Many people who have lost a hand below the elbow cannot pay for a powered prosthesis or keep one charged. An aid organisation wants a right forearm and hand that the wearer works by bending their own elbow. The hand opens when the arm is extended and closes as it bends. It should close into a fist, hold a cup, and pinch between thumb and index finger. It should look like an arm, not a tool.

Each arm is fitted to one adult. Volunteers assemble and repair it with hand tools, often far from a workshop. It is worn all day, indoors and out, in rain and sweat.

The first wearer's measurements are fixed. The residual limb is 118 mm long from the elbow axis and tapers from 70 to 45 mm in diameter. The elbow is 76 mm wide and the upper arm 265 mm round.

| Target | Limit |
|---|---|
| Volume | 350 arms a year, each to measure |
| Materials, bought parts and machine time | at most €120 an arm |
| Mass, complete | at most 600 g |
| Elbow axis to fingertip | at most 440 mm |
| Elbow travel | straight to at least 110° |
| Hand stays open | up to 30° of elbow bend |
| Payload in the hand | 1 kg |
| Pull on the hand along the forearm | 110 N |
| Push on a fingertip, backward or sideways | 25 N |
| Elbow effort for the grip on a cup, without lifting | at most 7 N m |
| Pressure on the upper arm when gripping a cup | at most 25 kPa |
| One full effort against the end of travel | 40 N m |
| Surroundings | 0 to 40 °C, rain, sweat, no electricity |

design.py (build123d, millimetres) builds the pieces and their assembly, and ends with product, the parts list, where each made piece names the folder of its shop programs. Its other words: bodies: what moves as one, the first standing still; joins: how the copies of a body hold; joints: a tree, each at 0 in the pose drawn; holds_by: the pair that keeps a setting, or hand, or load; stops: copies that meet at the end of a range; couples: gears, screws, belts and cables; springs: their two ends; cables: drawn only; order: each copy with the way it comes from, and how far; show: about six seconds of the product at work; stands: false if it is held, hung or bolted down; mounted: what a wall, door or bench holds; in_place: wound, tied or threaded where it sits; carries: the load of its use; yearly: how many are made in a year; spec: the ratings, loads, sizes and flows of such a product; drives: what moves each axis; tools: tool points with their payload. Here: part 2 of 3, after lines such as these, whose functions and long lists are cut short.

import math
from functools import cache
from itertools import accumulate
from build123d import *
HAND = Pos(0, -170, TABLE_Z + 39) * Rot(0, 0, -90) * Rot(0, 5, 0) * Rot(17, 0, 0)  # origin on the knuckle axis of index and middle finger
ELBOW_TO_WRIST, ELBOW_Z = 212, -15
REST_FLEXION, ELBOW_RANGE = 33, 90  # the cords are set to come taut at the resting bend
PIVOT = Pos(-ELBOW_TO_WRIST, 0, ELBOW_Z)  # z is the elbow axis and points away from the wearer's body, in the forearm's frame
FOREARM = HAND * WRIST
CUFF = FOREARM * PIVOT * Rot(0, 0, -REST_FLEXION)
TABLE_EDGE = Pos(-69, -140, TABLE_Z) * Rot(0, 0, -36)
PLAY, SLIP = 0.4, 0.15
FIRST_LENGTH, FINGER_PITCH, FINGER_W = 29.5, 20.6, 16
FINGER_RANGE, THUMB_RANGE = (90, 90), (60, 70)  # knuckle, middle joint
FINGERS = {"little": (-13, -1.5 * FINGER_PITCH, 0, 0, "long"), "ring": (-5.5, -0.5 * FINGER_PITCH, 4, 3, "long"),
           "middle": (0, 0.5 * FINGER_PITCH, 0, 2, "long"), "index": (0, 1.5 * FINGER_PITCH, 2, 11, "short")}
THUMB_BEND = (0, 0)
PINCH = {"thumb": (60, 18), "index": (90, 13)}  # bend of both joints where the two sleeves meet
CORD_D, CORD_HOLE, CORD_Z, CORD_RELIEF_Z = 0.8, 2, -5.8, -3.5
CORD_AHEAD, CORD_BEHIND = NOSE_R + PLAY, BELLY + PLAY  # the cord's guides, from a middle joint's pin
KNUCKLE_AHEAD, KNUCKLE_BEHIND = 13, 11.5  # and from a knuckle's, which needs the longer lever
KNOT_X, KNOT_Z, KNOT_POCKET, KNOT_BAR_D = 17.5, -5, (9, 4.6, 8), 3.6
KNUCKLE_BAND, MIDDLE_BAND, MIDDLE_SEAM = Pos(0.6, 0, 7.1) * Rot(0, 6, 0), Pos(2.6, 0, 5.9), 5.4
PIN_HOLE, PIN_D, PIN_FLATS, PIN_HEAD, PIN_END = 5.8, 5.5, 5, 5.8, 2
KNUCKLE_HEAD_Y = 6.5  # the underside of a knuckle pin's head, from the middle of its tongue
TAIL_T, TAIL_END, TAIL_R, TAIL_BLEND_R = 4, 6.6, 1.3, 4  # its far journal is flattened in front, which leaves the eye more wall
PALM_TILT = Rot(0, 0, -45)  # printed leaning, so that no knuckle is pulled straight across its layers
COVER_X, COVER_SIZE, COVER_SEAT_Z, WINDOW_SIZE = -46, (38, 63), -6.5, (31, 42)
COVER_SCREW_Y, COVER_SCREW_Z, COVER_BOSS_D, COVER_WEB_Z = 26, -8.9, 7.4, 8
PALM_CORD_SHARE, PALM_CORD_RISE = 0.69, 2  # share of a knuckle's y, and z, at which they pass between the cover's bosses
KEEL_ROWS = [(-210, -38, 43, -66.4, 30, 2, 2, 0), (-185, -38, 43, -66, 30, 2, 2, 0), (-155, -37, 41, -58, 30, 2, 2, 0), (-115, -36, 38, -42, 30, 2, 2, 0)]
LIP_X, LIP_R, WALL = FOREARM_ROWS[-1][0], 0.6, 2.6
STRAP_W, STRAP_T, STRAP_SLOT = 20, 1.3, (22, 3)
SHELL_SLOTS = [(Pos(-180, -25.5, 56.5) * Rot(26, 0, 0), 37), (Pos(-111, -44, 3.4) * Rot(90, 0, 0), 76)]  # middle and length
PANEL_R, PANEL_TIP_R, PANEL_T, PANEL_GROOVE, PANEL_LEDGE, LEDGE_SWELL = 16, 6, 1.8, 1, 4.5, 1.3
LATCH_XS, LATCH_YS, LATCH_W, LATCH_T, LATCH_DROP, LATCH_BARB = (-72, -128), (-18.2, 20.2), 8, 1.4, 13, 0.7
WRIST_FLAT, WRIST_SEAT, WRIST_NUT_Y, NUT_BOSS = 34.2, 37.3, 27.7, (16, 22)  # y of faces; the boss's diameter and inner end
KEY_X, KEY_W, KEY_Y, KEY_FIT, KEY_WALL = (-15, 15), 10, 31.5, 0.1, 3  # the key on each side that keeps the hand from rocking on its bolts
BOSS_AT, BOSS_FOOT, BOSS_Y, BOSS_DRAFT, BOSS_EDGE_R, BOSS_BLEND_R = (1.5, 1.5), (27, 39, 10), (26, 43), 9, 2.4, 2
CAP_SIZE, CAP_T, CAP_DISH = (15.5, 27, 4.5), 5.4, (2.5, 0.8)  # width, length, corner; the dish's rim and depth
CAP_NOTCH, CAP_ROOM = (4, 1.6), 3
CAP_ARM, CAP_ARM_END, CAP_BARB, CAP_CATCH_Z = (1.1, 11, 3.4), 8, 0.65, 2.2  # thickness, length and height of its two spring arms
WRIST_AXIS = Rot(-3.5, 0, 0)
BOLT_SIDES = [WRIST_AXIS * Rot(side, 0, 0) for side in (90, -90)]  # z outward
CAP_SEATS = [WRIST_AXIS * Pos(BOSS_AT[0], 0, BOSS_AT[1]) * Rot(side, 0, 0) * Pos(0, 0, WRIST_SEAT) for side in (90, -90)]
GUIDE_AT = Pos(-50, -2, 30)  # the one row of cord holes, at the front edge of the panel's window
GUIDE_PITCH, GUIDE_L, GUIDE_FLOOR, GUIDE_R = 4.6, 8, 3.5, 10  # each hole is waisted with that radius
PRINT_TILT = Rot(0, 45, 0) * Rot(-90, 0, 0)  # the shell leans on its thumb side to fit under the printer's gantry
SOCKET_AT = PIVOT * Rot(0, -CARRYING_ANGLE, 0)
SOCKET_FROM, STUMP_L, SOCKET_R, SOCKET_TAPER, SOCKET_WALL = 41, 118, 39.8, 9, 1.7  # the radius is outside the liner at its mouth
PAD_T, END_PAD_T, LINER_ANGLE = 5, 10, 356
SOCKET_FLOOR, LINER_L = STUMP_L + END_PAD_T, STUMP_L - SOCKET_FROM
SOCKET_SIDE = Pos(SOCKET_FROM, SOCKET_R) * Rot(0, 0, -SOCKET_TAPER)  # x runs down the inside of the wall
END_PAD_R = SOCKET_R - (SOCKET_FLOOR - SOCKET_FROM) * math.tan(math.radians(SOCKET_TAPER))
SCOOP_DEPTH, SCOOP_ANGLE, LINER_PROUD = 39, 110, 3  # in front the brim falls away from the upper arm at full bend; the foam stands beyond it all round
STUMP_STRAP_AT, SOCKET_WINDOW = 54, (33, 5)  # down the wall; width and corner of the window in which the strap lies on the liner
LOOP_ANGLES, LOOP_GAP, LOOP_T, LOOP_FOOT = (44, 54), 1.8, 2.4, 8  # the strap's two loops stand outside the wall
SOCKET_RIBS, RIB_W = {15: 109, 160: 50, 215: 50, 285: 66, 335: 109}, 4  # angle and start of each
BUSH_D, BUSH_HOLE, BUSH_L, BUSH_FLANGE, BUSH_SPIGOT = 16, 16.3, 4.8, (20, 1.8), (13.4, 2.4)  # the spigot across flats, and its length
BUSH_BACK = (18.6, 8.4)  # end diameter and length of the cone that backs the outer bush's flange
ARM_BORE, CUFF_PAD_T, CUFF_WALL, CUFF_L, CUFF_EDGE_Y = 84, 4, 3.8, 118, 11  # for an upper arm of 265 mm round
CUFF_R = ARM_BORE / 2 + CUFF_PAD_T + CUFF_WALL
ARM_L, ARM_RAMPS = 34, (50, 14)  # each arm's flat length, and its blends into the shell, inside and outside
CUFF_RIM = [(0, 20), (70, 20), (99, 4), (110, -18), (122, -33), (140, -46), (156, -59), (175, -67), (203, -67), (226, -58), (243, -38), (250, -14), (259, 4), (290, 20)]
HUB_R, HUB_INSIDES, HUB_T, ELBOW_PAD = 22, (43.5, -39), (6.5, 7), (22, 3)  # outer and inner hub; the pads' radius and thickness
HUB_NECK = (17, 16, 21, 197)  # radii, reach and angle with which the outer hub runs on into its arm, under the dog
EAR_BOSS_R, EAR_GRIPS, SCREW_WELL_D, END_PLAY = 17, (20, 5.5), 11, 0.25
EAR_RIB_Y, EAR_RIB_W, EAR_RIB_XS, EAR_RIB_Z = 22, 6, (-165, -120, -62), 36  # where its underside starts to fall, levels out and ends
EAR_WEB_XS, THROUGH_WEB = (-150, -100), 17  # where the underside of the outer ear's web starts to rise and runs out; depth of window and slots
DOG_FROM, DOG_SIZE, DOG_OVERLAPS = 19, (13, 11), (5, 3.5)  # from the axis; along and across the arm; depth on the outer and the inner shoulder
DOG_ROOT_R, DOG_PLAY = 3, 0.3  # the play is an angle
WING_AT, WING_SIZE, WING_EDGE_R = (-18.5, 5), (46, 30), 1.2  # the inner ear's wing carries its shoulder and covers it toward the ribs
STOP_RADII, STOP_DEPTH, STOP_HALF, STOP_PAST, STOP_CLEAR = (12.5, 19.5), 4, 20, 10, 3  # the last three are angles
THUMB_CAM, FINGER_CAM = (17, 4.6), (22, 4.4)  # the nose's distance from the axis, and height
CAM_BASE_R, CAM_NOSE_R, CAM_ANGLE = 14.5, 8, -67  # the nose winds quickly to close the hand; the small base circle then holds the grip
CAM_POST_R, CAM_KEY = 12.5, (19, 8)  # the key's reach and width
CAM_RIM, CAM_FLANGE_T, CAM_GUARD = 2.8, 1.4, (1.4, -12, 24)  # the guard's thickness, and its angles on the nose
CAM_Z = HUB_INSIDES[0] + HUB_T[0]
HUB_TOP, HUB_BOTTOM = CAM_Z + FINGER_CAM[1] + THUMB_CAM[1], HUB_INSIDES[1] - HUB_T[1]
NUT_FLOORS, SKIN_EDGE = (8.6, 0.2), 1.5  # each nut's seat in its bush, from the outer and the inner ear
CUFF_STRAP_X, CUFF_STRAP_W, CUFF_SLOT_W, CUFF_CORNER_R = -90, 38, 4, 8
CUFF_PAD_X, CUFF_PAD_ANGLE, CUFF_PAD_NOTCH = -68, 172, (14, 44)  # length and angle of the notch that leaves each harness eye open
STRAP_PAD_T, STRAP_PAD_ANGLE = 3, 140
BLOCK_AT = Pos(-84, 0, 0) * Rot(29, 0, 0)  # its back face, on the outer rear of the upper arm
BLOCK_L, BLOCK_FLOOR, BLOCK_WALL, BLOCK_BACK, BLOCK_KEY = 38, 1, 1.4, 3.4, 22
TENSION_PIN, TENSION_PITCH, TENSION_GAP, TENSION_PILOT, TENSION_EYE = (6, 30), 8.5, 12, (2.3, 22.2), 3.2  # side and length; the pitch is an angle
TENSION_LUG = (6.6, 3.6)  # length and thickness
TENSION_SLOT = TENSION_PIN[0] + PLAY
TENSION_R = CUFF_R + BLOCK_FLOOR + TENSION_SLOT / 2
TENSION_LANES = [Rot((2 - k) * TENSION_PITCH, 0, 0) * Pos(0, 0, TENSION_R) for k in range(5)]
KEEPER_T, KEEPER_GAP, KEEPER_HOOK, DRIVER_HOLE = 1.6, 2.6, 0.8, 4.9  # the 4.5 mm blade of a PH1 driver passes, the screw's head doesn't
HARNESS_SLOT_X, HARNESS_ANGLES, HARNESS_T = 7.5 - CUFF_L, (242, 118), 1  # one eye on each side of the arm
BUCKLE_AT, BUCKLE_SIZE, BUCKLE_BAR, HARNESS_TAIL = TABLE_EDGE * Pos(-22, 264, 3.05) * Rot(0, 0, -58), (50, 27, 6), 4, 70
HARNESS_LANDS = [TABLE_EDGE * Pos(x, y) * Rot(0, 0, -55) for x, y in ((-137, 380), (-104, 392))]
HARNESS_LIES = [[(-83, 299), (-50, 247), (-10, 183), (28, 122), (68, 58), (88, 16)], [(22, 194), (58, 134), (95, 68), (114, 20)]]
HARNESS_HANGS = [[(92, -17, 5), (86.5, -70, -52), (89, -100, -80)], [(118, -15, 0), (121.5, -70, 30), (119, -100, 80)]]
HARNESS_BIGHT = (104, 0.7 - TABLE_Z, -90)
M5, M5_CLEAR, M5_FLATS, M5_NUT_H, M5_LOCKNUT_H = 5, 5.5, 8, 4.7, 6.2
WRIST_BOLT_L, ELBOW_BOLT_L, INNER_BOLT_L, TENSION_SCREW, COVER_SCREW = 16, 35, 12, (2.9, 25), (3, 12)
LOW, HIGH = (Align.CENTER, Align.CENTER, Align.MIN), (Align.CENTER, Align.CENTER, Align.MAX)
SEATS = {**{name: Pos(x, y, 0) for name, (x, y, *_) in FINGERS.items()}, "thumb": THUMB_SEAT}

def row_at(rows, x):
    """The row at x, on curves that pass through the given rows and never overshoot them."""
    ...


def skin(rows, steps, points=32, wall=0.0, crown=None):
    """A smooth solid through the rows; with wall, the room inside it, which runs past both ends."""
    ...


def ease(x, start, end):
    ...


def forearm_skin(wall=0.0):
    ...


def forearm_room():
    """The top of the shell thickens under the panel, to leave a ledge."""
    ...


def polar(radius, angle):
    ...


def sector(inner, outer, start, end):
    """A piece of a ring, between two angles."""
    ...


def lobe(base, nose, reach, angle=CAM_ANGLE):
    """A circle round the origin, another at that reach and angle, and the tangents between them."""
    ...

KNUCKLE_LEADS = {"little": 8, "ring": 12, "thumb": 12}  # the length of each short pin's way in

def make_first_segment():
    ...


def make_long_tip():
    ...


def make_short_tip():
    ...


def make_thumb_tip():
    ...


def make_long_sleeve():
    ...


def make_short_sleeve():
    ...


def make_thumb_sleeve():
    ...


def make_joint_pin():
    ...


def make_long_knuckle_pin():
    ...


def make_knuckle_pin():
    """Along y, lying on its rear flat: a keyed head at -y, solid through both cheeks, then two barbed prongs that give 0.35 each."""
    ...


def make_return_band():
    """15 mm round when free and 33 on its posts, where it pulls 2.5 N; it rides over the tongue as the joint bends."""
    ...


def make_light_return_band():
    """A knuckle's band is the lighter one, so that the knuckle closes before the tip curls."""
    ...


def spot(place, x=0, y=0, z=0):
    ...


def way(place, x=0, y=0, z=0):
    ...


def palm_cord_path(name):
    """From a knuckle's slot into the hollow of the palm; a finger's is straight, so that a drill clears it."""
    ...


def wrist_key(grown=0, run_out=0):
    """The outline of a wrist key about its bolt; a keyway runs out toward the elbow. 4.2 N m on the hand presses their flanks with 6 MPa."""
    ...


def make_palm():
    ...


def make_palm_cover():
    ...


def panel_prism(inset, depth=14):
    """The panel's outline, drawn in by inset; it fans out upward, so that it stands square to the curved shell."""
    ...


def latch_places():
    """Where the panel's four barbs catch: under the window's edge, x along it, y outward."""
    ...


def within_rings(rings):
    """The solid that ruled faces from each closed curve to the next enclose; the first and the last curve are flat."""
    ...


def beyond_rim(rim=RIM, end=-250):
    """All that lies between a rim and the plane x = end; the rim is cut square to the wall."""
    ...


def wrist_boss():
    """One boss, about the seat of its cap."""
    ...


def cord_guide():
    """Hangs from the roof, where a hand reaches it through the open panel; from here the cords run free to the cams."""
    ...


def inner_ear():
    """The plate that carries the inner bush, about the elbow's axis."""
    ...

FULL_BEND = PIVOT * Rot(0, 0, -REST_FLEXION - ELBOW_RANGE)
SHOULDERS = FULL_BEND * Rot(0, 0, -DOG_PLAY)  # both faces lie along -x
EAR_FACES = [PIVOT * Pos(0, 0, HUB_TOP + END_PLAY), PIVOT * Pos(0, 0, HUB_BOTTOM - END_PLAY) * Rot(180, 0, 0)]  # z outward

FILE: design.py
def forearm_shell():
    with BuildPart() as fittings:  # what stands inside the shell
        with Locations(EAR_FACES[0]):
            Cone(EAR_BOSS_R, EAR_BOSS_R + 4, EAR_GRIPS[0], align=LOW)
        with BuildSketch(Plane.XZ.offset(-EAR_RIB_Y)):  # this rib leads the cords' 400 N from the outer ear past the panel's window
            level = spot(EAR_FACES[0]).Z + PLAY
            Polygon((-ELBOW_TO_WRIST, level), *zip(EAR_RIB_XS, (level, EAR_RIB_Z, EAR_RIB_Z)), (EAR_RIB_XS[-1], 70), (-ELBOW_TO_WRIST - 20, 70), align=None)
        extrude(amount=EAR_RIB_W, dir=(0, 1, 0))
        with BuildSketch(Plane.XZ.offset(-EAR_RIB_Y)):  # this web ties the ear's boss to the rib and to the far flank, past the slot
            Polygon((-ELBOW_TO_WRIST, level), *zip(EAR_WEB_XS, (level, 70)), (-ELBOW_TO_WRIST - 20, 70), align=None)
        extrude(amount=70, dir=(0, -1, 0))
        add(GUIDE_AT * cord_guide())
        with BuildSketch(*[place * Plane.YZ.location for place in latch_places()]):
            Polygon((0, 0), (2.4, 0), (10, LATCH_DROP), (0, LATCH_DROP), align=None)
        extrude(amount=LATCH_W / 2 + 1, both=True)
    with BuildPart() as wing:  # at full bend it lies across the cuff's inner arm
        with BuildSketch(FULL_BEND * Pos(*WING_AT, HUB_BOTTOM - END_PLAY)):
            SlotOverall(*WING_SIZE, rotation=90)
        extrude(amount=-EAR_GRIPS[1])
        fillet(wing.faces().sort_by(Axis.Z)[0].edges(), WING_EDGE_R)
    with BuildPart() as recess:
        add(panel_prism(0))
        add(forearm_skin(PANEL_T + 0.1), mode=Mode.SUBTRACT)
    with BuildPart() as room:
        add(forearm_room())
        add(fittings.part, mode=Mode.SUBTRACT)
        with BuildSketch(WRIST_AXIS):  # lands for the flats of the palm's root, with a lead-in
            Polygon((-24, WRIST_FLAT + 6), (-14, WRIST_FLAT + 0.05), (LIP_X - 1, WRIST_FLAT + 0.05), (LIP_X + 9, WRIST_FLAT + 6), align=None)
            mirror(about=Plane.XZ)
        extrude(amount=30, both=True, mode=Mode.SUBTRACT)
        for side in BOLT_SIDES:
            extrude(side * Pos(0, 0, KEY_Y + 0.05) * wrist_key(), 8, mode=Mode.SUBTRACT)
    with BuildPart() as part:
        add(forearm_skin())
        fillet(part.faces().sort_by(Axis.X)[-1].edges(), LIP_R)
        add([seat * wrist_boss() for seat in CAP_SEATS])
        fillet(part.edges(Select.NEW), BOSS_BLEND_R)
        add(skin(KEEL_ROWS, 6, 16))  # the underside thickens toward the inner ear, which takes half of the elbow's stop
        add(room.part, mode=Mode.SUBTRACT)
        add(beyond_rim(), mode=Mode.SUBTRACT)
        add(PIVOT * inner_ear())
        add(wing.part)
        with BuildSketch(FULL_BEND * Pos(0, 0, HUB_BOTTOM - END_PLAY)):  # at full bend the cuff's arm is still 11 mm from the shell
            SlotCenterPoint((-ARM_L, 0), (0, 0), 2 * (HUB_R + PLAY))
        extrude(amount=HUB_T[1] + 4, mode=Mode.SUBTRACT)
        with BuildSketch(PIVOT * Pos(0, 0, HUB_BOTTOM - END_PLAY)):  # the lug of the stop past straight
            add(sector(STOP_RADII[0] + PLAY, STOP_RADII[1] - PLAY, -STOP_HALF, STOP_HALF))
        extrude(amount=END_PLAY + STOP_DEPTH - PLAY)
        with BuildSketch(SHOULDERS * Pos(-DOG_FROM, 0, HUB_TOP)):  # the outer shoulder hangs from the ear's web, beside the cams
            Rectangle(*DOG_SIZE, align=(Align.MAX, Align.MIN))
        extrude(amount=DOG_OVERLAPS[0], both=True)
        with BuildSketch(SHOULDERS * Pos(0, 0, HUB_BOTTOM - END_PLAY)):  # the inner one is the end of a rebate in the wing
            add(sector(DOG_FROM - PLAY, ARM_L, 180, 270))
        extrude(amount=DOG_OVERLAPS[1] + PLAY, dir=(0, 0, -1), mode=Mode.SUBTRACT)
        add(recess.part, mode=Mode.SUBTRACT)
        add(panel_prism(PANEL_LEDGE, THROUGH_WEB), mode=Mode.SUBTRACT)
        for place, length in SHELL_SLOTS:
            with BuildSketch(place):
                SlotOverall(length, STRAP_SLOT[1])
            extrude(amount=THROUGH_WEB, both=True, mode=Mode.SUBTRACT)
        with BuildSketch(*EAR_FACES):  # sockets that key both bushes, in line
            RegularPolygon(BUSH_SPIGOT[0] / 2 + 0.1, 6, major_radius=False)
        extrude(amount=BUSH_SPIGOT[1], mode=Mode.SUBTRACT)
        with Locations(PIVOT):
            Hole(M5_CLEAR / 2)
        with Locations(EAR_FACES[0] * Pos(0, 0, EAR_GRIPS[0])):
            Cylinder(SCREW_WELL_D / 2, 10, align=LOW, mode=Mode.SUBTRACT)
        for seat, down in zip(CAP_SEATS, (-1, 1)):  # each boss's pocket for its cap, with a notch to prise the cap out
            with BuildSketch(seat):
                RectangleRounded(*CAP_SIZE)
                with Locations((0, down * CAP_SIZE[1] / 2)):
                    Rectangle(*CAP_NOTCH)
            extrude(amount=2 * CAP_T, mode=Mode.SUBTRACT)
            with Locations(seat):  # undercuts for its barbs
                Box(CAP_SIZE[0] + 2 * (CAP_BARB + SLIP), 2 * (CAP_ARM_END + PLAY), CAP_CATCH_Z, align=LOW, mode=Mode.SUBTRACT)
        with Locations(*BOLT_SIDES):
            Cylinder(M5_CLEAR / 2, BOSS_Y[1], align=LOW, mode=Mode.SUBTRACT)
    return part.part


def make_forearm():
    with BuildPart() as part:
        add(PRINT_TILT * forearm_shell())
    return part.part


def make_panel():
    with BuildPart() as part:
        add(panel_prism(PANEL_GROOVE))
        add(forearm_skin(PANEL_T), mode=Mode.SUBTRACT)
        for place in latch_places():  # snap legs
            with BuildSketch(place * Plane.YZ.location * Pos(-SLIP, 0, 0)):
                Polygon((-LATCH_T, -3), (-0.4, -3), (LATCH_BARB, -0.8), (LATCH_BARB, -0.3), (0, 0.05), (0, 20), (-LATCH_T, 20), align=None)
            extrude(amount=LATCH_W / 2, both=True)
        add(forearm_skin(), mode=Mode.INTERSECT)
    return part.part


def make_wrist_cap():
    """The dished face of a wrist boss, snapped in over the bolt's head."""
    (width, length, corner), (rim, depth), (thick, arm, high) = CAP_SIZE, CAP_DISH, CAP_ARM
    edge = width / 2 - SLIP
    with BuildPart() as part:
        with BuildSketch():
            RectangleRounded(2 * edge, length - 2 * SLIP, corner - SLIP)
        extrude(amount=CAP_T)
        for z, inset in ((CAP_T, 0.9), (CAP_T - depth, 0.9 + rim)):
            with BuildSketch(Plane.XY.offset(z)):
                RectangleRounded(width - 2 * inset, length - 2 * inset, corner - inset / 2)
        loft(mode=Mode.SUBTRACT)
        with BuildSketch():  # room for the head and for both arms
            with Locations((-BOSS_AT[0], 0)):
                SlotCenterToCenter(2 * BOSS_AT[1], 2 * M5, rotation=90)
            with PolarLocations(0, 2), Locations((edge, CAP_ARM_END - arm)):
                Rectangle(width, arm + 2 * PLAY, align=(Align.CENTER, Align.MIN))
        extrude(amount=CAP_ROOM, mode=Mode.SUBTRACT)
        ends = [Rot(0, 0, turn) * Pos(edge, CAP_ARM_END, 0) for turn in (0, 180)]
        with Locations(*[end * Pos(0, PLAY - arm / 2, 0) for end in ends]):
            Box(2 * (thick + CAP_BARB), arm + 2 * PLAY, high + 0.6, align=LOW, mode=Mode.SUBTRACT)
        with Locations(*ends):
            Box(thick, arm, high, align=(Align.MAX, Align.MAX, Align.MIN))
        with BuildSketch(*[end * Plane.XZ.location for end in ends]):
            Polygon((0, 0), (CAP_BARB, CAP_CATCH_Z / 2), (CAP_BARB, CAP_CATCH_Z + 0.1 - CAP_BARB), (0, CAP_CATCH_Z + 0.1), align=None)  # ramped both ways, to let go at 8 N
        extrude(amount=2.5)
    return part.part


def brim(angle):
    """How far down the wall the liner begins, at that angle from the front."""
    return SCOOP_DEPTH * ease(abs(angle), SCOOP_ANGLE, 0)


def beyond_brim(back):
    """All that lies on the elbow's side of a cut square to the wall, so far down from the liner's brim."""
    def ring(out, flat=None):
        spots = [spot(Rot(angle, 0, 0) * SOCKET_SIDE, brim(angle) + back, out) for angle in range(-180, 180, 10)]
        return Edge.make_spline([Vector(flat or p.X, p.Y, p.Z) for p in spots], periodic=True, parameters=list(range(len(spots) + 1)))

    return within_rings([ring(-10, 20), ring(-10), ring(25), ring(25, 10)])


def make_socket():
    """The closed cup for the whole residual limb, wedged and glued into the shell's taper on five ribs."""
    end = SOCKET_FLOOR + WALL
    with BuildPart() as ribs:
        for angle, start in SOCKET_RIBS.items():
            with Locations(Rot(angle, 0, 0) * Pos(start, END_PAD_R)):
                Box(end - start, 30, RIB_W, align=(Align.MIN, Align.MIN, Align.CENTER))
        add(SOCKET_AT.inverse() * Pos(-0.5, 0, 0) * forearm_room(), mode=Mode.INTERSECT)  # room for the glue
    with BuildPart() as loop:
        with BuildSketch(SOCKET_SIDE * Pos(STUMP_STRAP_AT, SOCKET_WALL - 1)):
            Trapezoid(STRAP_SLOT[0] + 2 * LOOP_FOOT, 1 + LOOP_GAP + LOOP_T, 40, align=(Align.CENTER, Align.MIN))
            RectangleRounded(STRAP_SLOT[0], 2 * (1 + LOOP_GAP), 0.8, mode=Mode.SUBTRACT)
        revolve(axis=Axis.X, revolution_arc=LOOP_ANGLES[1] - LOOP_ANGLES[0])
    with BuildPart() as part:
        with BuildSketch():
            Polygon((SOCKET_FROM, 0), (end, 0), (end, END_PAD_R + SOCKET_WALL - 0.4), (SOCKET_FROM, SOCKET_R + SOCKET_WALL), align=None)
        revolve(axis=Axis.X)
        add(ribs.part)
        add([Rot(angle, 0, 0) * loop.part for angle in (LOOP_ANGLES[0], -LOOP_ANGLES[1])])
        with Locations((SOCKET_FROM, 0, 0)):
            Cone(SOCKET_R, END_PAD_R, SOCKET_FLOOR - SOCKET_FROM, rotation=(0, 90, 0), align=LOW, mode=Mode.SUBTRACT)
        add(beyond_brim(LINER_PROUD), mode=Mode.SUBTRACT)
        with BuildSketch(SOCKET_SIDE * Rot(-90, 0, 0)):
            RectangleRounded(2 * STUMP_STRAP_AT + STRAP_SLOT[0], *SOCKET_WINDOW)
        extrude(amount=10, both=True, mode=Mode.SUBTRACT)
    return part.part


def make_socket_pad():
    """Lines the socket from brim to end pad, with its seam at the back. The cement goes on the wall only, so the foam is dry where it shows."""
    with BuildPart() as part:
        with BuildSketch(Rot(-LINER_ANGLE / 2, 0, 0) * SOCKET_SIDE * Pos(LINER_L, 0)):
            Rectangle(LINER_L + LINER_PROUD, PAD_T, align=Align.MAX)
        revolve(axis=Axis.X, revolution_arc=LINER_ANGLE)
        add(beyond_brim(0), mode=Mode.SUBTRACT)
    return part.part


def round_pad(radius, thickness):
    with BuildPart() as part:
        Cylinder(radius, thickness, align=LOW)
    return part.part


def make_end_pad():
    return round_pad(END_PAD_R, END_PAD_T)


def make_elbow_pad():
    return round_pad(*ELBOW_PAD)


# Curved pads: outer radius, thickness, angle that they span, width
CUFF_PAD = (CUFF_R - CUFF_WALL, CUFF_PAD_T, CUFF_PAD_ANGLE, CUFF_L + CUFF_PAD_X)
STRAP_PAD = (CUFF_R - CUFF_WALL - STRAP_T, STRAP_PAD_T, STRAP_PAD_ANGLE, CUFF_STRAP_W)


def curved_pad(radius, thickness, angle, width, notch=None):
    """Foam sheet laid round the upper arm, along x from 0, open toward +y; a notch takes off both corners at x = 0."""
    with BuildPart() as part:
        extrude(Plane.YZ * sector(radius - thickness, radius, 180 - angle / 2, 180 + angle / 2), width, dir=(1, 0, 0))
        if notch:
            with BuildSketch(Plane.YZ):
                for end in (180 - angle / 2, 180 + angle / 2):
                    add(sector(radius / 2, 2 * radius, end - notch[1], end + notch[1]))
            extrude(amount=notch[0], mode=Mode.SUBTRACT)
    return part.part


def make_cuff_pad():
    return curved_pad(*CUFF_PAD, CUFF_PAD_NOTCH)


def make_strap_pad():
    """Under the cuff's strap, where the drive's torque bears on the biceps."""
    return curved_pad(*STRAP_PAD)


# ---- Cuff, cams and tensioner
def cam_post(grown=0):
    """The post that carries both cams; its key clocks them."""
    reach, width = CAM_KEY
    with BuildSketch() as sketch:
        Circle(CAM_POST_R + grown)
        with Locations(Rot(0, 0, CAM_ANGLE)):
            RectangleRounded(reach + grown, width + 2 * grown, 1 + grown, align=(Align.MIN, Align.CENTER))
    return sketch.sketch


def make_cuff():
    with BuildPart() as room:  # the wall thickens along both arms
        Cylinder(CUFF_R - CUFF_WALL, 2 * CUFF_L, rotation=(0, 90, 90))
        with BuildSketch(Plane.XZ):
            for inside in HUB_INSIDES:
                outside = math.copysign(CUFF_R, inside)
                Polygon((1, inside), (1, outside), (-ARM_L - ARM_RAMPS[0], outside), (-ARM_L, inside), align=None)
        extrude(amount=CUFF_R, both=True, mode=Mode.SUBTRACT)
    with BuildPart() as hubs:  # the inner one covers the lug; the outer one is the finger cam's inner flange
        with Locations((0, 0, HUB_BOTTOM)):
            Cylinder(HUB_R, HUB_T[1], align=LOW)
        with BuildSketch(Plane.XY.offset(HUB_INSIDES[0])):
            add(lobe(HUB_R, CAM_NOSE_R + CAM_RIM, FINGER_CAM[0]))
            add(lobe(*HUB_NECK))
        extrude(amount=HUB_T[0])
        fillet([edge for level in hubs.edges().filter_by(Plane.XY).group_by(Axis.Z)[1:3] for edge in level], SKIN_EDGE)
        fillet(hubs.faces().sort_by(Axis.Z)[-1].edges(), CORD_D)
    with BuildPart() as inner_dog:  # rounded, since it faces the ribs
        with Locations((-DOG_FROM, 0, HUB_BOTTOM)):
            Box(*DOG_SIZE, END_PLAY + DOG_OVERLAPS[1], align=Align.MAX)
        fillet(inner_dog.edges() - inner_dog.edges().group_by(Axis.Y)[-1] - inner_dog.edges().group_by(Axis.Z)[-1], SKIN_EDGE)
    with BuildPart() as part:
        with BuildSketch(Plane.YZ):
            Circle(CUFF_R)
        extrude(amount=-CUFF_L)
        add(room.part, mode=Mode.SUBTRACT)
        with BuildSketch() as plan:  # open in front of the upper arm, with an arm to each pivot
            Polygon((1, CUFF_EDGE_Y), (-CUFF_L, CUFF_EDGE_Y), (-CUFF_L, -60), (1, -60), align=None)
            fillet(plan.vertices().filter_by(lambda v: v.X < 0), CUFF_CORNER_R)
        extrude(amount=CUFF_R + 1, both=True, mode=Mode.INTERSECT)
        with BuildSketch(Plane.XZ):  # the inner arm is flat where it lies on its ear
            Polygon((1, HUB_BOTTOM), (-ARM_L, HUB_BOTTOM), (-ARM_L - ARM_RAMPS[1], -CUFF_R - 2), (1, -CUFF_R - 2), align=None)
        extrude(amount=CUFF_R, both=True, mode=Mode.SUBTRACT)
        front = part.faces().filter_by(Axis.Y).sort_by(Axis.Z)[0]  # its front edge is rounded on the skin's side
        fillet(front.edges().filter_by(lambda e: e.length > ARM_L / 2 and e.center().Z > HUB_INSIDES[1] - 4), SKIN_EDGE)
        add(beyond_rim(CUFF_RIM, CUFF_R), mode=Mode.SUBTRACT)
        add(hubs.part)
        with Locations((0, 0, HUB_INSIDES[0])):  # a flat seat for the outer pad
            Cylinder(ELBOW_PAD[0] + 3, HUB_R, align=HIGH, mode=Mode.SUBTRACT)
        extrude(Pos(0, 0, CAM_Z) * cam_post(), HUB_TOP - CAM_Z, dir=(0, 0, 1))
        chamfer(part.faces().sort_by(Axis.Z)[-1].edges(), 0.4)
        with Locations((-DOG_FROM, 0, CAM_Z)):  # the outer dog, with a round root toward its shoulder and the post
            Box(*DOG_SIZE, HUB_TOP - CAM_Z, align=(Align.MAX, Align.MAX, Align.MIN))
        root = part.edges(Select.LAST).group_by(Axis.Z)[0]
        fillet([root.sort_by(axis)[-1] for axis in (Axis.X, Axis.Y)], DOG_ROOT_R)
        add(inner_dog.part)
        Hole(BUSH_HOLE / 2)
        for face in EAR_FACES:  # each bush's flange lies sunk, under the elbow's pad
            with Locations(PIVOT.inverse() * face * Pos(0, 0, END_PLAY - BUSH_L)):
                Cylinder(BUSH_FLANGE[0] / 2 + PLAY, HUB_R, align=HIGH, mode=Mode.SUBTRACT)
        with BuildSketch(Plane.XY.offset(HUB_BOTTOM)):  # the lug's groove; it slides in through a gate at the resting bend
            add(sector(*STOP_RADII, -STOP_PAST - STOP_HALF, REST_FLEXION + ELBOW_RANGE + STOP_HALF + STOP_CLEAR))
            with Locations(Rot(0, 0, REST_FLEXION) * Pos(STOP_RADII[1], 0)):
                Rectangle(STOP_RADII[1] - STOP_RADII[0], 2 * (polar(STOP_RADII[1], STOP_HALF)[1] + PLAY))
        extrude(amount=STOP_DEPTH, mode=Mode.SUBTRACT)
        with Locations(BLOCK_AT * Pos(BLOCK_BACK, 0, CUFF_R)):  # slot for the tensioner's key
            Box(BLOCK_BACK + 2 * SLIP, BLOCK_KEY + 2 * SLIP, 12, align=(Align.MAX, Align.CENTER, Align.CENTER), mode=Mode.SUBTRACT)
        with BuildSketch(Plane((CUFF_STRAP_X, 0, 0))):  # round ends, since the strap pulls these slots across the layers
            SlotCenterToCenter(CUFF_STRAP_W, CUFF_SLOT_W)
        extrude(amount=CUFF_R + 1, both=True, mode=Mode.SUBTRACT)
        with BuildSketch(*[Pos(HARNESS_SLOT_X, 0, 0) * Rot(angle - 90, 0, 0) * Pos(0, 0, CUFF_R - 6) for angle in HARNESS_ANGLES]):
            RectangleRounded(*STRAP_SLOT, 0.8, rotation=90)
        extrude(amount=8, mode=Mode.SUBTRACT)
    return part.part

def cord_cam(reach, height):
    """A lobe under a flange, with a guard that keeps slack cords on its nose; the piece beneath it is its other flange."""
    with BuildPart() as part:
        extrude(Pos(0, 0, height) * lobe(CAM_BASE_R + CAM_RIM, CAM_NOSE_R + CAM_RIM, reach), CAM_FLANGE_T, dir=(0, 0, -1))
        chamfer(part.faces().sort_by(Axis.Z)[-1].edges(), 0.3)
        with BuildSketch():
            add(lobe(CAM_BASE_R, CAM_NOSE_R, reach))
            add(Pos(polar(reach, CAM_ANGLE)) * Rot(0, 0, CAM_ANGLE) * sector(CAM_NOSE_R + CAM_RIM - CAM_GUARD[0], CAM_NOSE_R + CAM_RIM, *CAM_GUARD[1:]))
        extrude(amount=height - CAM_FLANGE_T)
        extrude(cam_post(SLIP), height, dir=(0, 0, 1), mode=Mode.SUBTRACT)
    return part.part


def make_finger_cam():
    """Winds the middle, ring and little finger, which close into a fist."""
    return cord_cam(*FINGER_CAM)


def make_thumb_cam():
    """Winds the thumb and the index, which stop on each other."""
    return cord_cam(*THUMB_CAM)


def elbow_bush(nut_floor, backed=False):
    """The bolt draws its hexagon into the forearm's ear; the cuff turns on it, and the lock nut lies inside it."""
    with BuildPart() as part:
        Cylinder(BUSH_D / 2, BUSH_L, align=HIGH)
        with Locations((0, 0, -BUSH_L)):
            Cylinder(BUSH_FLANGE[0] / 2, BUSH_FLANGE[1], align=HIGH)
        if backed:
            with Locations((0, 0, -BUSH_L - BUSH_FLANGE[1])):
                Cone(BUSH_BACK[0] / 2, BUSH_FLANGE[0] / 2, BUSH_BACK[1], align=HIGH)
        with BuildSketch():
            RegularPolygon(BUSH_SPIGOT[0] / 2, 6, major_radius=False)
        extrude(amount=BUSH_SPIGOT[1])
        chamfer(part.faces().sort_by(Axis.Z)[-1].edges(), 0.3)
        with BuildSketch(Plane.XY.offset(-nut_floor)):
            RegularPolygon(M5_FLATS / 2 + 0.1, 6, major_radius=False)
        extrude(amount=-2 * BUSH_L, mode=Mode.SUBTRACT)
        Hole(M5_CLEAR / 2)
    return part.part


def make_outer_elbow_bush():
    """Carries the cords' pull and holds the cuff against their twist: its nut lies behind the flange, so that neck and flange are inside the bolt's clamp."""
    return elbow_bush(NUT_FLOORS[0], backed=True)


def make_elbow_bush():
    """On the inner ear, where the nut ends flush under the pad."""
    return elbow_bush(NUT_FLOORS[1])


def block_section(grown=0):
    """The tensioner seen from behind: it follows the cuff's curve, and its sides lie parallel to the outer slots."""
    with BuildSketch() as sketch:
        add(sector(CUFF_R + 0.1, TENSION_R + TENSION_SLOT / 2 + BLOCK_WALL, 60, 120))
        with Locations(*[Rot(0, 0, -2 * side * TENSION_PITCH) * Pos(side * (TENSION_SLOT / 2 + BLOCK_WALL + grown + 10), TENSION_R) for side in (-1, 1)]):
            Rectangle(20, 20, mode=Mode.SUBTRACT)
    return sketch.sketch


def make_tensioner_block():
    with BuildPart() as part:
        extrude(Plane.YZ * block_section(), BLOCK_L, dir=(1, 0, 0))
        fillet(part.edges().filter_by(Axis.X).group_by(Axis.Z)[-1], BLOCK_WALL)
        with Locations((0, 0, CUFF_R - CUFF_WALL)):  # this key takes the cords' pull into the cuff's wall, not the glue
            Box(BLOCK_BACK, BLOCK_KEY, 2 * CUFF_WALL + 1, align=(Align.MIN, Align.CENTER, Align.CENTER))
        Cylinder(CUFF_R - CUFF_WALL, 3 * BLOCK_BACK, rotation=(0, 90, 0), mode=Mode.SUBTRACT)
        with Locations(*[lane * Pos(BLOCK_BACK, 0, 0) for lane in TENSION_LANES]):
            Box(BLOCK_L, TENSION_SLOT, TENSION_SLOT, align=(Align.MIN, Align.CENTER, Align.CENTER), mode=Mode.SUBTRACT)
            Cylinder(TENSION_SCREW[0] / 2 + SLIP, 3 * BLOCK_BACK, rotation=(0, 90, 0), mode=Mode.SUBTRACT)
    return part.part


def make_tensioner_keeper():
    """Clips over the block from behind and keeps the screws seated while a cord is slack; the driver passes through it."""
    side, front = TENSION_SLOT / 2 + BLOCK_WALL + 0.05, BLOCK_L + 2 * SLIP
    with BuildPart() as part:
        with BuildSketch(TENSION_LANES[-1]):
            Polygon((-KEEPER_GAP, side - BLOCK_WALL), (0, side - BLOCK_WALL), (0, side), (front, side), (front, side - KEEPER_HOOK), (front + 0.6, side - KEEPER_HOOK),
                    (front + 3, side + 0.5), (front + 3, side + KEEPER_T), (-KEEPER_GAP, side + KEEPER_T), align=None)
        extrude(amount=TENSION_SLOT / 2, both=True)
        mirror(about=Plane.XZ)
        extrude(Plane.YZ.offset(-KEEPER_GAP) * block_section(KEEPER_T + 0.05), KEEPER_T, dir=(-1, 0, 0))
        split(bisect_by=Plane.XY.offset(spot(TENSION_LANES[-1], 0, side - BLOCK_WALL, PLAY - TENSION_SLOT / 2).Z))  # both arms lie flat on the printer
        with Locations(*[lane * Pos(-KEEPER_GAP, 0, 0) for lane in TENSION_LANES]):
            Cylinder(DRIVER_HOLE / 2, 3 * KEEPER_T, rotation=(0, 90, 0), mode=Mode.SUBTRACT)
    return part.part


def make_tensioner_pin():
    side, length = TENSION_PIN
    with BuildPart() as part:
        Box(length, side, side, align=(Align.MIN, Align.CENTER, Align.CENTER))
        chamfer(part.edges(), 0.5)
        Cylinder(TENSION_PILOT[0] / 2, TENSION_PILOT[1], rotation=(0, 90, 0), align=LOW, mode=Mode.SUBTRACT)
        with Locations(*[(length, y * (side + TENSION_LUG[1]) / 2, 0) for y in (-1, 1)]):  # a thin lug, so that the cord's loop follows it into the slot
            Box(2 * TENSION_LUG[0], side, 2 * side, mode=Mode.SUBTRACT)
        with Locations((length - TENSION_EYE, 0, 0)):
            Cylinder(CORD_HOLE / 2, side, rotation=(90, 0, 0), mode=Mode.SUBTRACT)
        chamfer(part.edges(Select.LAST).filter_by(GeomType.CIRCLE), 0.4)
    return part.part


# ---- Bought pieces
def make_cuff_strap():
    """Hook-and-loop tape through both slots and back onto itself, over the biceps."""
    def run(at_front, at_bar, start):
        """All that lies within one face of the tape, which runs straight from each bar onto the arm."""
        turn = math.degrees(math.atan2(at_bar, CUFF_EDGE_Y) - math.acos(at_front / math.hypot(at_bar, CUFF_EDGE_Y)))
        with BuildSketch() as sketch:
            with BuildLine():
                CenterArc((0, 0), at_front, -turn, 2 * turn)
                Polyline(polar(at_front, turn), (CUFF_EDGE_Y, at_bar), (start, at_bar), (start, -at_bar), (CUFF_EDGE_Y, -at_bar), polar(at_front, -turn))
            make_face()
        return sketch.sketch

    front, bar = STRAP_PAD[0], CUFF_SLOT_W / 2
    inside = math.sqrt((CUFF_R - CUFF_WALL) ** 2 - CUFF_EDGE_Y ** 2) + 0.1
    with BuildPart() as part:
        with BuildSketch(Plane.YZ):
            add(run(front + 2 * STRAP_T + 0.1, CUFF_R + STRAP_T, bar - STRAP_T))
            add(run(front + STRAP_T + 0.1, CUFF_R, bar), mode=Mode.SUBTRACT)
            add(run(front + STRAP_T, inside, bar - STRAP_T))
            add(run(front, inside - STRAP_T, 0), mode=Mode.SUBTRACT)
        extrude(amount=CUFF_STRAP_W / 2, both=True)
    return part.part


def make_stump_strap():
    """The same tape under both loops and back onto itself, all outside the socket; in the window it draws the liner onto the limb."""
    under, over = SOCKET_WALL + LOOP_GAP, SOCKET_WALL + LOOP_GAP + LOOP_T
    near, far = LOOP_ANGLES
    # Half of its outline, as arcs: height over the wall's inside, from and to what angle
    arcs = [(0, 0, 18), (under - STRAP_T, 27, far + 2), (over + STRAP_T, far + 2, near), (under + STRAP_T, near - 8, 27), (2 * STRAP_T, 18, 0)]
    with BuildPart() as part:
        for edge in (-1, 1):
            x, radius, _ = spot(SOCKET_SIDE, STUMP_STRAP_AT + edge * STRAP_W / 2 + 0.5)
            with BuildSketch(Plane.YZ.offset(x)):
                with BuildLine():
                    curves = [CenterArc((0, 0), radius + height, start, end - start) for height, start, end in arcs]
                    for one, other in zip(curves, curves[1:] + curves[:1]):
                        Line(one @ 1, other @ 0)
                make_face()
        loft(ruled=True)
        with BuildSketch(Rot(near, 0, 0) * SOCKET_SIDE * Pos(STUMP_STRAP_AT, under)):
            Rectangle(2 * STRAP_W, LOOP_T, align=(Align.CENTER, Align.MIN))
        revolve(axis=Axis.X, revolution_arc=far - near, mode=Mode.SUBTRACT)
        mirror(about=Plane.XY)
    return part.part


# Each eye of the webbing has its bar toward +x, and the webbing leaves toward -x
CUFF_BAR = (CUFF_L + HARNESS_SLOT_X - STRAP_SLOT[1] / 2, CUFF_WALL + 1.4)  # width, and depth over its curve
CUFF_EYES = [CUFF * Rot(angle - 270, 0, 0) * Pos(-CUFF_L, 0, CUFF_BAR[1] / 2 - CUFF_R) * Rot(180 * (angle < 180), 0, 0) for angle in HARNESS_ANGLES]
BUCKLE_BARS = [Pos(-BUCKLE_SIZE[0] / 2, 0, 0), Pos(BUCKLE_SIZE[0] / 2 - BUCKLE_BAR - STRAP_SLOT[1], 0, 0) * Rot(0, 0, 180)]  # the fixed and the locking bar
BUCKLE_EYES = [BUCKLE_AT * bar for bar in BUCKLE_BARS]
HARNESS_FLAT = HARNESS_T / 2 + 0.05


def harness_drop(eye, landing):
    top, foot = spot(eye, -11) - Vector(0, 0, 7), spot(landing, -9, 0, 5)
    run = [(point, way(eye, y=1)) for point in (spot(eye, -0.2), spot(eye, -4), top)]
    return run + [(point, way(landing, y=1)) for point in (foot, spot(landing, z=HARNESS_FLAT), spot(landing, 15, 0, HARNESS_FLAT))]


def harness_run(start, lies, hangs):
    on_table = [start[-1][0], *(spot(TABLE_EDGE, x, y, HARNESS_FLAT) for x, y in lies), spot(TABLE_EDGE, hangs[0][0], -6, HARNESS_FLAT)]
    run = start + [(here, Vector(0, 0, 1).cross(after - before).normalized()) for before, here, after in zip(on_table, on_table[1:], on_table[2:])]
    run += [(spot(TABLE_EDGE, hangs[0][0], y, z), way(TABLE_EDGE, 1)) for y, z in ((0, HARNESS_FLAT), (-3, -0.7), (-4.2, -4))]
    return run + [(spot(TABLE_EDGE, x, -4.2 - 8 * ease(-z, 10, 90), z), way(TABLE_EDGE, *polar(1, twist))) for x, z, twist in hangs]


def webbing(run, cuff_eye, buckle_eye):
    """A length of twill along the run, with an eye round a bar at each end."""
    lengths = [0, *accumulate((b[0] - a[0]).length for a, b in zip(run, run[1:]))]
    rows = [(length, *point, *across) for length, (point, across) in zip(lengths, run)]
    stations = [a + (b - a) * k / 4 for a, b in zip(lengths, lengths[1:]) for k in range(4)] + lengths[-1:]
    frames = []
    for station in stations:
        row, ahead = row_at(rows, station), row_at(rows, station + 0.1)
        across = Vector(row[4:]).normalized()
        normal = (Vector(ahead[1:4]) - Vector(row[1:4])).cross(across).normalized()
        frames.append([Vector(row[1:4]) + across * (u * STRAP_W / 2) + normal * (v * HARNESS_T / 2) for u, v in ((-1, -1), (1, -1), (1, 1), (-1, 1))])
    edges = [Edge.make_spline(list(corner), parameters=stations) for corner in zip(*frames)]
    faces = [Face.make_surface_from_curves(edges[k - 1], edges[k]) for k in range(4)] + [Face(Wire.make_polygon(frames[k])) for k in (0, -1)]
    with BuildPart() as part:
        add(Solid(Shell(faces)).fix())
        for eye, bar, depth in ((cuff_eye, *CUFF_BAR), (buckle_eye, BUCKLE_BAR, BUCKLE_BAR)):
            with BuildSketch(eye * Pos(bar / 2, 0, 0) * Rot(90, 0, 0)):
                RectangleRounded(bar + 2 * HARNESS_T, depth + 2 * HARNESS_T, HARNESS_T)
                Rectangle(bar, depth, mode=Mode.SUBTRACT)
            extrude(amount=STRAP_W / 2 + 0.1, both=True)
    return part.part


def off_buckle(eye):
    return [(spot(eye, x, 0, 0.05 - (BUCKLE_BAR + HARNESS_T) / 2), way(BUCKLE_AT, y=1)) for x in (-0.2, -8, -20)]


def make_harness():
    """Sewn to the cuff's inner eye, it goes round the wearer's other shoulder and is drawn tight through the buckle."""
    out, back = map(harness_run, (harness_drop(CUFF_EYES[0], HARNESS_LANDS[0]), off_buckle(BUCKLE_EYES[1])), HARNESS_LIES, HARNESS_HANGS)
    x, z, twist = HARNESS_BIGHT
    run = [*out, (spot(TABLE_EDGE, x, -12.2, z), way(TABLE_EDGE, *polar(1, twist))), *((point, -across) for point, across in reversed(back))]
    with BuildPart() as part:
        add(webbing(run, CUFF_EYES[0], BUCKLE_EYES[1]))
        with Locations(BUCKLE_EYES[1] * Pos(-0.2, 0, 0.1 + (HARNESS_T - BUCKLE_BAR) / 2)):  # the free end
            Box(HARNESS_TAIL, STRAP_W, HARNESS_T, align=(Align.MAX, Align.CENTER, Align.CENTER))
    return part.part


def make_buckle_strap():
    """From the cuff's outer eye over the shoulder to the buckle on the wearer's chest."""
    return webbing(harness_drop(CUFF_EYES[1], HARNESS_LANDS[1]) + off_buckle(BUCKLE_EYES[0])[::-1], CUFF_EYES[1], BUCKLE_EYES[0])


def make_buckle():
    length, width, high = BUCKLE_SIZE
    with BuildPart() as part:
        with BuildSketch():
            RectangleRounded(length, width, 3)
            with GridLocations(0, width + 6, 1, 2):  # where finger and thumb press the catches
                Circle(7, mode=Mode.SUBTRACT)
            with Locations((BUCKLE_BAR - length / 2, 0), *[(length / 2 - k * (BUCKLE_BAR + STRAP_SLOT[1]), 0) for k in (1, 2)]):
                Rectangle(STRAP_SLOT[1], STRAP_W + 1, align=(Align.MIN, Align.CENTER), mode=Mode.SUBTRACT)
        extrude(amount=high / 2, both=True)
        lip = Pos((length - BUCKLE_BAR) / 2, 0, HARNESS_T - BUCKLE_BAR)  # both layers of the webbing pass under it
        with Locations(lip, *[bar * Pos(BUCKLE_BAR / 2, 0, z * BUCKLE_BAR) for bar in BUCKLE_BARS for z in (-1, 1)]):
            Box(BUCKLE_BAR, STRAP_W + 1, BUCKLE_BAR, mode=Mode.SUBTRACT)
    return part.part


def screw(profile, drive):
    """A turned profile (radius, z), with a hexagon socket of that size, or a cross recess if drive is 0."""
    top = profile[-1][1]
    with BuildPart() as part:
        with BuildSketch(Plane.XZ):
            Polygon((0, profile[0][1]), *profile, (0, top), align=None)
        revolve(axis=Axis.Z)
        with BuildSketch(Plane.XY.offset(top)):
            if drive:
                RegularPolygon(drive / 2, 6, major_radius=False)
            else:
                Rectangle(3, 0.8)
                Rectangle(0.8, 3)
        extrude(amount=-0.8 * drive or -1.2, mode=Mode.SUBTRACT)
    return part.part


def button_screw(length):  # ISO 7380 M5
    return screw([(1.9, -length), (M5 / 2, 0.6 - length), (M5 / 2, 0), (4.75, 0), (4.75, 0.4), (4.3, 1.1), (3.3, 2), (1.9, 2.75)], 3)


def make_wrist_bolt():
    return button_screw(WRIST_BOLT_L)


def make_elbow_bolt():
    return button_screw(ELBOW_BOLT_L)


def make_inner_elbow_bolt():
    return button_screw(INNER_BOLT_L)


def make_tensioner_screw():
    d, length = TENSION_SCREW
    return screw([(0.3, -length), (d / 2, 0.8 * d - length), (d / 2, 0), (2.75, 0), (2.75, 1.4), (1.9, 2.4)], 0)


def make_cover_screw():
    d, length = COVER_SCREW
    return screw([(0.1, -length), (d / 2, 1.2 * d - length), (d / 2, -d / 2), (d, 0)], 0)


def make_lock_nut():  # ISO 7040 M5
    with BuildPart() as part:
        with BuildSketch():
            RegularPolygon(M5_FLATS / 2, 6, major_radius=False)
        extrude(amount=M5_NUT_H)
        with Locations((0, 0, M5_NUT_H)):
            Cone(3.75, 3.2, M5_LOCKNUT_H - M5_NUT_H, align=LOW)
        Hole(M5 / 2)
    return part.part


# ---- Where the pieces stand
BENDS = {**{name: row[2:4] for name, row in FINGERS.items()}, "thumb": THUMB_BEND}
RANGES = {name: THUMB_RANGE if name == "thumb" else FINGER_RANGE for name in SEATS}
FIRSTS = {name: HAND * seat * Rot(0, BENDS[name][0], 0) for name, seat in SEATS.items()}
MIDDLES = {name: place * Pos(FIRST_LENGTH, 0, 0) for name, place in FIRSTS.items()}
ENDS = {name: place * Rot(0, BENDS[name][1], 0) for name, place in MIDDLES.items()}
WRIST_SIDES = [FOREARM * side for side in BOLT_SIDES]
ELBOW_SIDES = [FOREARM * face for face in EAR_FACES]
ELBOW_PADS = [CUFF * Pos(0, 0, z) * Rot(180 * (z > 0), 0, 0) for z in HUB_INSIDES]  # z toward the skin
TENSIONER = CUFF * BLOCK_AT
TENSIONERS = [TENSIONER * lane for lane in TENSION_LANES]
SOCKET = FOREARM * SOCKET_AT

if __name__ == "__main__":
    first_segment, long_tip, long_sleeve, band = make_first_segment(), make_long_tip(), make_long_sleeve(), make_return_band()
    joint_pin, knuckle_pin, tensioner_pin = make_joint_pin(), make_knuckle_pin(), make_tensioner_pin()
    wrist_bolt, nut, cap, light_band = make_wrist_bolt(), make_lock_nut(), make_wrist_cap(), make_light_return_band()
    tensioner_screw, cover_screw, elbow_pad = make_tensioner_screw(), make_cover_screw(), make_elbow_pad()
    long_ends = [ENDS[name] for name, row in FINGERS.items() if row[4] == "long"]
    assembly = Compound(children=[
        CUFF * make_cuff(),  # Cuff-1
        CUFF * Pos(-CUFF_L, 0, 0) * make_cuff_pad(),  # Cuff pad-1
        *[place * elbow_pad for place in ELBOW_PADS],  # Elbow pad
        CUFF * Pos(CUFF_STRAP_X, 0, 0) * make_cuff_strap(),  # Cuff strap-1
        CUFF * Pos(CUFF_STRAP_X - CUFF_STRAP_W / 2, 0, 0) * Rot(180, 0, 0) * make_strap_pad(),  # Strap pad-1
        Location() * make_harness(),  # Harness-1
        Location() * make_buckle_strap(),  # Buckle strap-1
        BUCKLE_AT * make_buckle(),  # Buckle-1
        CUFF * Pos(0, 0, CAM_Z) * make_finger_cam(),  # Finger cam-1
        CUFF * Pos(0, 0, CAM_Z + FINGER_CAM[1]) * make_thumb_cam(),  # Thumb cam-1
        TENSIONER * make_tensioner_block(),  # Tensioner block-1
        TENSIONER * make_tensioner_keeper(),  # Tensioner keeper-1
        *[place * Pos(BLOCK_BACK + TENSION_GAP, 0, 0) * tensioner_pin for place in TENSIONERS],  # Tensioner pin
        *[place * Rot(0, -90, 0) * tensioner_screw for place in TENSIONERS],  # Tensioner screw
        ELBOW_SIDES[0] * make_outer_elbow_bush(),  # Outer elbow bush-1
        ELBOW_SIDES[1] * make_elbow_bush(),  # Elbow bush-1
        ELBOW_SIDES[0] * Pos(0, 0, EAR_GRIPS[0]) * make_elbow_bolt(),  # Elbow bolt-1
        ELBOW_SIDES[1] * Pos(0, 0, EAR_GRIPS[1]) * make_inner_elbow_bolt(),  # Inner elbow bolt-1
        *[place * Pos(0, 0, -floor) * Rot(180, 0, 0) * nut for place, floor in zip(ELBOW_SIDES, NUT_FLOORS)],  # Lock nut
        FOREARM * PRINT_TILT.inverse() * make_forearm(),  # Forearm-1
        FOREARM * make_panel(),  # Panel-1
        SOCKET * make_socket(),  # Socket-1
        SOCKET * make_socket_pad(),  # Socket pad-1
        SOCKET * Pos(STUMP_L, 0, 0) * Rot(0, 90, 0) * make_end_pad(),  # End pad-1
        SOCKET * make_stump_strap(),  # Stump strap-1
        *[FOREARM * seat * cap for seat in CAP_SEATS],  # Wrist cap
        *[place * Pos(0, 0, WRIST_SEAT) * wrist_bolt for place in WRIST_SIDES],  # Wrist bolt
        *[place * Pos(0, 0, WRIST_NUT_Y) * Rot(180, 0, 0) * nut for place in WRIST_SIDES],  # Lock nut
        HAND * PALM_TILT.inverse() * make_palm(),  # Palm-1
        HAND * make_palm_cover(),  # Palm cover-1
        *[HAND * Pos(COVER_X, side * COVER_SCREW_Y, COVER_SCREW_Z) * Rot(180, 0, 0) * cover_screw for side in (-1, 1)],  # Cover screw
        *[place * first_segment for place in FIRSTS.values()],  # First segment
        *[place * long_tip for place in long_ends],  # Long tip
        ENDS["index"] * make_short_tip(),  # Short tip-1
        ENDS["thumb"] * make_thumb_tip(),  # Thumb tip-1
        *[place * long_sleeve for place in long_ends],  # Long sleeve
        ENDS["index"] * make_short_sleeve(),  # Short sleeve-1
        ENDS["thumb"] * make_thumb_sleeve(),  # Thumb sleeve-1
        *[place * joint_pin for place in ENDS.values()],  # Joint pin
        *[HAND * SEATS[name] * Rot(0, 90, 0) * knuckle_pin for name in KNUCKLE_LEADS],  # Knuckle pin
        HAND * SEATS["index"] * make_long_knuckle_pin(),  # Long knuckle pin-1
        *[HAND * seat * Rot(0, BENDS[name][0] / 2, 0) * KNUCKLE_BAND * light_band for name, seat in SEATS.items()],  # Light return band
        *[place * Rot(0, BENDS[name][1] / 2, 0) * MIDDLE_BAND * band for name, place in MIDDLES.items()],  # Return band
    ])

SKIN_TONE, GEL = "#dfb49e plastic", "#f2d3a8 rubber"
PRINTED = ["Cuff", "Finger cam", "Thumb cam", "Tensioner block", "Tensioner keeper", "Tensioner pin", "Outer elbow bush", "Elbow bush", "Forearm", "Panel", "Socket", "Wrist cap",
           "Palm", "Palm cover", "First segment", "Long tip", "Short tip", "Thumb tip", "Joint pin", "Knuckle pin", "Long knuckle pin"]
NUMBERS = {name: k for k, name in enumerate(SEATS, 1)}
TIP_COPIES = dict(zip(SEATS, ["Long tip-1", "Long tip-2", "Long tip-3", "Short tip-1", "Thumb tip-1"]))
SLEEVE_COPIES = {name: copy.replace("tip", "sleeve") for name, copy in TIP_COPIES.items()}
ELBOW_BUSHES, ELBOW_BOLTS = ["Outer elbow bush-1", "Elbow bush-1"], ["Elbow bolt-1", "Inner elbow bolt-1"]
PIN_COPIES = {"little": "Knuckle pin-1", "ring": "Knuckle pin-2", "thumb": "Knuckle pin-3", "index": "Long knuckle pin-1"}


def made(names, material, finish):
    return {name: {"folder": name.lower().replace(" ", "_"), "material": material, "finish": finish} for name in names}


def copies(name, count):
    return [f"{name}-{k + 1}" for k in range(count)]


def put(names, place, travel, x=0, y=0, z=0):
    return {"put": [names] if isinstance(names, str) else names, "from": way(place, x, y, z), "travel": travel}


def cord(name):
    """From the knot in a tip, under both joints, through palm and forearm, round its cam to its tensioner pin."""
    lane = NUMBERS[name] - 3
    through = [[f"{name} tip", spot(ENDS[name], x, 0, CORD_Z), way(ENDS[name], -1)] for x in (KNOT_X - KNOT_BAR_D / 2, CORD_AHEAD)]
    through += [[f"{name} first", spot(FIRSTS[name], x, 0, CORD_Z + CORD_D / 2), way(FIRSTS[name], -1)] for x in (FIRST_LENGTH - CORD_BEHIND, KNUCKLE_AHEAD)]
    path = HAND * palm_cord_path(name)
    through += [["forearm", path @ t, path % t] for t in (0.06, 0.35, 0.7, 1)]
    guide = FOREARM * GUIDE_AT * Pos(0, lane * GUIDE_PITCH, 0)
    if name != "thumb":
        boss = spot(HAND, COVER_X, PALM_CORD_SHARE * SEATS[name].position.Y, PALM_CORD_RISE)
        through.append(["forearm", boss, (spot(guide) - boss).normalized()])
    ahead = spot(guide, GUIDE_L / 2, 0, -1)
    through += [["forearm", ahead, (ahead - through[-1][1]).normalized()], ["forearm", spot(guide, -GUIDE_L / 2), way(guide, -1, -0.15, 0.05)]]
    z = HUB_TOP - CAM_FLANGE_T - (2.7 - lane) * CORD_D if name in PINCH else CAM_Z + NUMBERS[name] * CORD_D
    nose = CUFF * Pos(*polar((THUMB_CAM if name in PINCH else FINGER_CAM)[0], CAM_ANGLE), z)
    eye = spot(TENSIONERS[lane + 2], BLOCK_BACK + TENSION_GAP + TENSION_PIN[1])

    def tangent(point, side):
        """Where a run from that point touches the cam's nose, and its way there between the flanges."""
        x, y, _ = (nose.inverse() * Pos(point)).position
        radius = CAM_NOSE_R + CORD_D / 2
        angle = math.degrees(math.atan2(y, x) + side * math.acos(radius / math.hypot(x, y)))
        return spot(nose, *polar(radius, angle)), way(nose, *polar(1, angle - 90))

    (meets, run_in), (leaves, run_out) = tangent(through[-1][1], -1), tangent(eye, 1)
    clear = leaves + run_out * (CAM_NOSE_R + CAM_RIM)
    through += [["forearm", meets - run_in * HUB_R, run_in], ["cuff", meets, run_in], ["cuff", leaves, run_out], ["cuff", clear, run_out], ["cuff", eye, (eye - clear).normalized()]]
    return {"d": CORD_D, "finish": "white nylon", "through": through}


def digit_steps(name):
    k = NUMBERS[name]
    return [{"group": name, "steps": [{"put": [f"First segment-{k}"]}, put(TIP_COPIES[name], ENDS[name], 25, x=1), put(f"Joint pin-{k}", ENDS[name], 20, y=1),
                                      put(f"Return band-{k}", MIDDLES[name], 8, z=1)]}, put(f"@{name}", FIRSTS[name], 25, x=1)]


def pin_step(name):
    if name == "ring":
        return {"put": [PIN_COPIES[name]], "path": [way(HAND, y=-1) * (TAIL_END + KNUCKLE_HEAD_Y + PIN_END + 0.2), way(HAND, 1) * 2.3, way(HAND, y=-1) * 35]}
    return put(PIN_COPIES[name], HAND * SEATS[name], 50, y=-1 if name in KNUCKLE_LEADS else 1)


product = {
    "name": "Printed elbow-driven prosthetic forearm and hand",
    "yearly": 350,
    "pieces": {
        **made(PRINTED, "PLA", SKIN_TONE),
        **made(["Long sleeve", "Short sleeve", "Thumb sleeve"], "silicone", GEL),
        **made(["Cuff pad", "Socket pad", "End pad", "Elbow pad"], "foam", "white foam"),
        **made(["Strap pad"], "foam", "black foam"),
        "Return band": {"bought": "orthodontic rubber band 3/16 inch, 8 oz", "material": "rubber NR", "finish": "#f3e6cf rubber", "grams": 0.05},
        "Light return band": {"bought": "orthodontic rubber band 3/16 inch, 5 oz", "material": "rubber NR", "finish": "#f3e6cf rubber", "grams": 0.03},
        "Cuff strap": {"bought": "double-sided hook-and-loop strap 38 x 400", "material": "fabric", "finish": "black fabric", "grams": 8},
        "Stump strap": {"bought": "double-sided hook-and-loop strap 20 x 200", "material": "fabric", "finish": "black fabric", "grams": 2},
        "Harness": {"bought": "herringbone twill webbing 20 x 1200", "material": "fabric", "finish": "black fabric", "grams": 11},
        "Buckle strap": {"bought": "herringbone twill webbing 20 x 320", "material": "fabric", "finish": "black fabric", "grams": 3},
        "Buckle": {"bought": "side-release buckle for 20 mm webbing, adjustable at one end", "material": "acetal (POM)", "finish": "black plastic", "grams": 6},
        "Wrist bolt": {"bought": f"ISO7380 M5x{WRIST_BOLT_L}", "finish": "stainless steel"},
        "Elbow bolt": {"bought": f"ISO7380 M5x{ELBOW_BOLT_L}", "finish": "stainless steel"},
        "Inner elbow bolt": {"bought": f"ISO7380 M5x{INNER_BOLT_L}", "finish": "stainless steel"},
        "Lock nut": {"bought": "ISO7040 M5"},
        "Tensioner screw": {"bought": "TAPPING {}x{}".format(*TENSION_SCREW)},
        "Cover screw": {"bought": "WOOD {}x{}".format(*COVER_SCREW)},
    },
    "bodies": {
        "cuff": ["Cuff-1"],
        "forearm": ["Forearm-1", "Panel-1", "Socket-1", "Socket pad-1", "End pad-1", "Stump strap-1", *ELBOW_BUSHES, *ELBOW_BOLTS,
                    *copies("Wrist cap", 2), *copies("Wrist bolt", 2), *copies("Lock nut", 4),
                    "Palm-1", "Palm cover-1", *copies("Cover screw", 2), *PIN_COPIES.values(), *copies("Light return band", 5)],
        **{f"{name} first": [f"First segment-{k}", f"Return band-{k}"] for name, k in NUMBERS.items()},
        **{f"{name} tip": [TIP_COPIES[name], SLEEVE_COPIES[name], f"Joint pin-{k}"] for name, k in NUMBERS.items()},
    },
    "joins": [
        *[[f"Joint pin-{k}", TIP_COPIES[name], "snap"] for name, k in NUMBERS.items()],
        *[[pin, "Palm-1", "snap"] for pin in PIN_COPIES.values()],
        *[[SLEEVE_COPIES[name], TIP_COPIES[name], "press"] for name in SEATS],  # stretched on over a barbed ring
        ["Panel-1", "Forearm-1", "snap"], *[[cap, "Forearm-1", "snap"] for cap in copies("Wrist cap", 2)],
        ["Socket-1", "Forearm-1", "glue"], ["Socket pad-1", "Socket-1", "glue"], ["End pad-1", "Socket-1", "glue"],
        *[[pad, "Cuff-1", "glue"] for pad in ("Cuff pad-1", *copies("Elbow pad", 2))], ["Strap pad-1", "Cuff strap-1", "glue"],
        ["Tensioner block-1", "Cuff-1", "glue"], ["Tensioner keeper-1", "Tensioner block-1", "snap"],
        # Each fixed end goes through a slot and is sewn back onto itself
        ["Harness-1", "Cuff-1", "sew"], ["Buckle strap-1", "Cuff-1", "sew"], ["Buckle strap-1", "Buckle-1", "sew"],
        ["Harness-1", "Buckle-1", "clamp"],  # it goes round the locking bar, and its pull jams the free end under the buckle's lip
        ["Cuff strap-1", "Cuff-1", "tie"], ["Stump strap-1", "Socket-1", "tie"],  # through two slots or loops, closed by their own hook and loop
    ],
    "joints": [
        # The wearer's own elbow moves and holds this hinge. The range is the cords' stroke; with slack cords it opens on to straight
        {"name": "elbow", "type": "hinge", "on": "cuff", "moves": "forearm", "at": spot(CUFF), "axis": way(CUFF, z=1), "range": [0, ELBOW_RANGE], "holds_by": "hand"},
        *[{"name": f"{name} knuckle", "type": "hinge", "on": "forearm", "moves": f"{name} first", "at": spot(FIRSTS[name]), "axis": way(FIRSTS[name], y=1),
           "range": [-BENDS[name][0], RANGES[name][0] - BENDS[name][0]]} for name in SEATS],
        *[{"name": f"{name} joint", "type": "hinge", "on": f"{name} first", "moves": f"{name} tip", "at": spot(ENDS[name]), "axis": way(ENDS[name], y=1),
           "range": [-BENDS[name][1], RANGES[name][1] - BENDS[name][1]]} for name in SEATS],
    ],
    "stops": [
        {"joint": "elbow", "at": ELBOW_RANGE, "between": ["Forearm-1", "Cuff-1"]},
        *[{"joint": f"{name} knuckle", "at": -BENDS[name][0], "between": [f"First segment-{k}", "Palm-1"]} for name, k in NUMBERS.items()],
        *[{"joint": f"{name} joint", "at": -BENDS[name][1], "between": [TIP_COPIES[name], f"First segment-{k}"]} for name, k in NUMBERS.items()],
    ],
    # A quarter turn winds 32 mm on the finger cam, whose lever falls from 29 to 15 mm; a finger closes on 30.6, and round a cup on 12.7.
    # The thumb cam winds 28: the index meets the thumb after 18; the thumb needs 11, and is tied with 7 of slack.
    # What a digit doesn't take stretches its cord (4.5 N/mm): at full bend 6 N in an empty fist, 46 N in the pinch, 87 N round a cup, 144 N in a finger held open.
    "couples": [{"follows": f"{name} {joint}", "drive": "elbow", "ratio": (PINCH.get(name, RANGES[name])[k] - BENDS[name][k]) / ELBOW_RANGE, "cable": True}
                for name in SEATS for k, joint in enumerate(("knuckle", "joint"))],
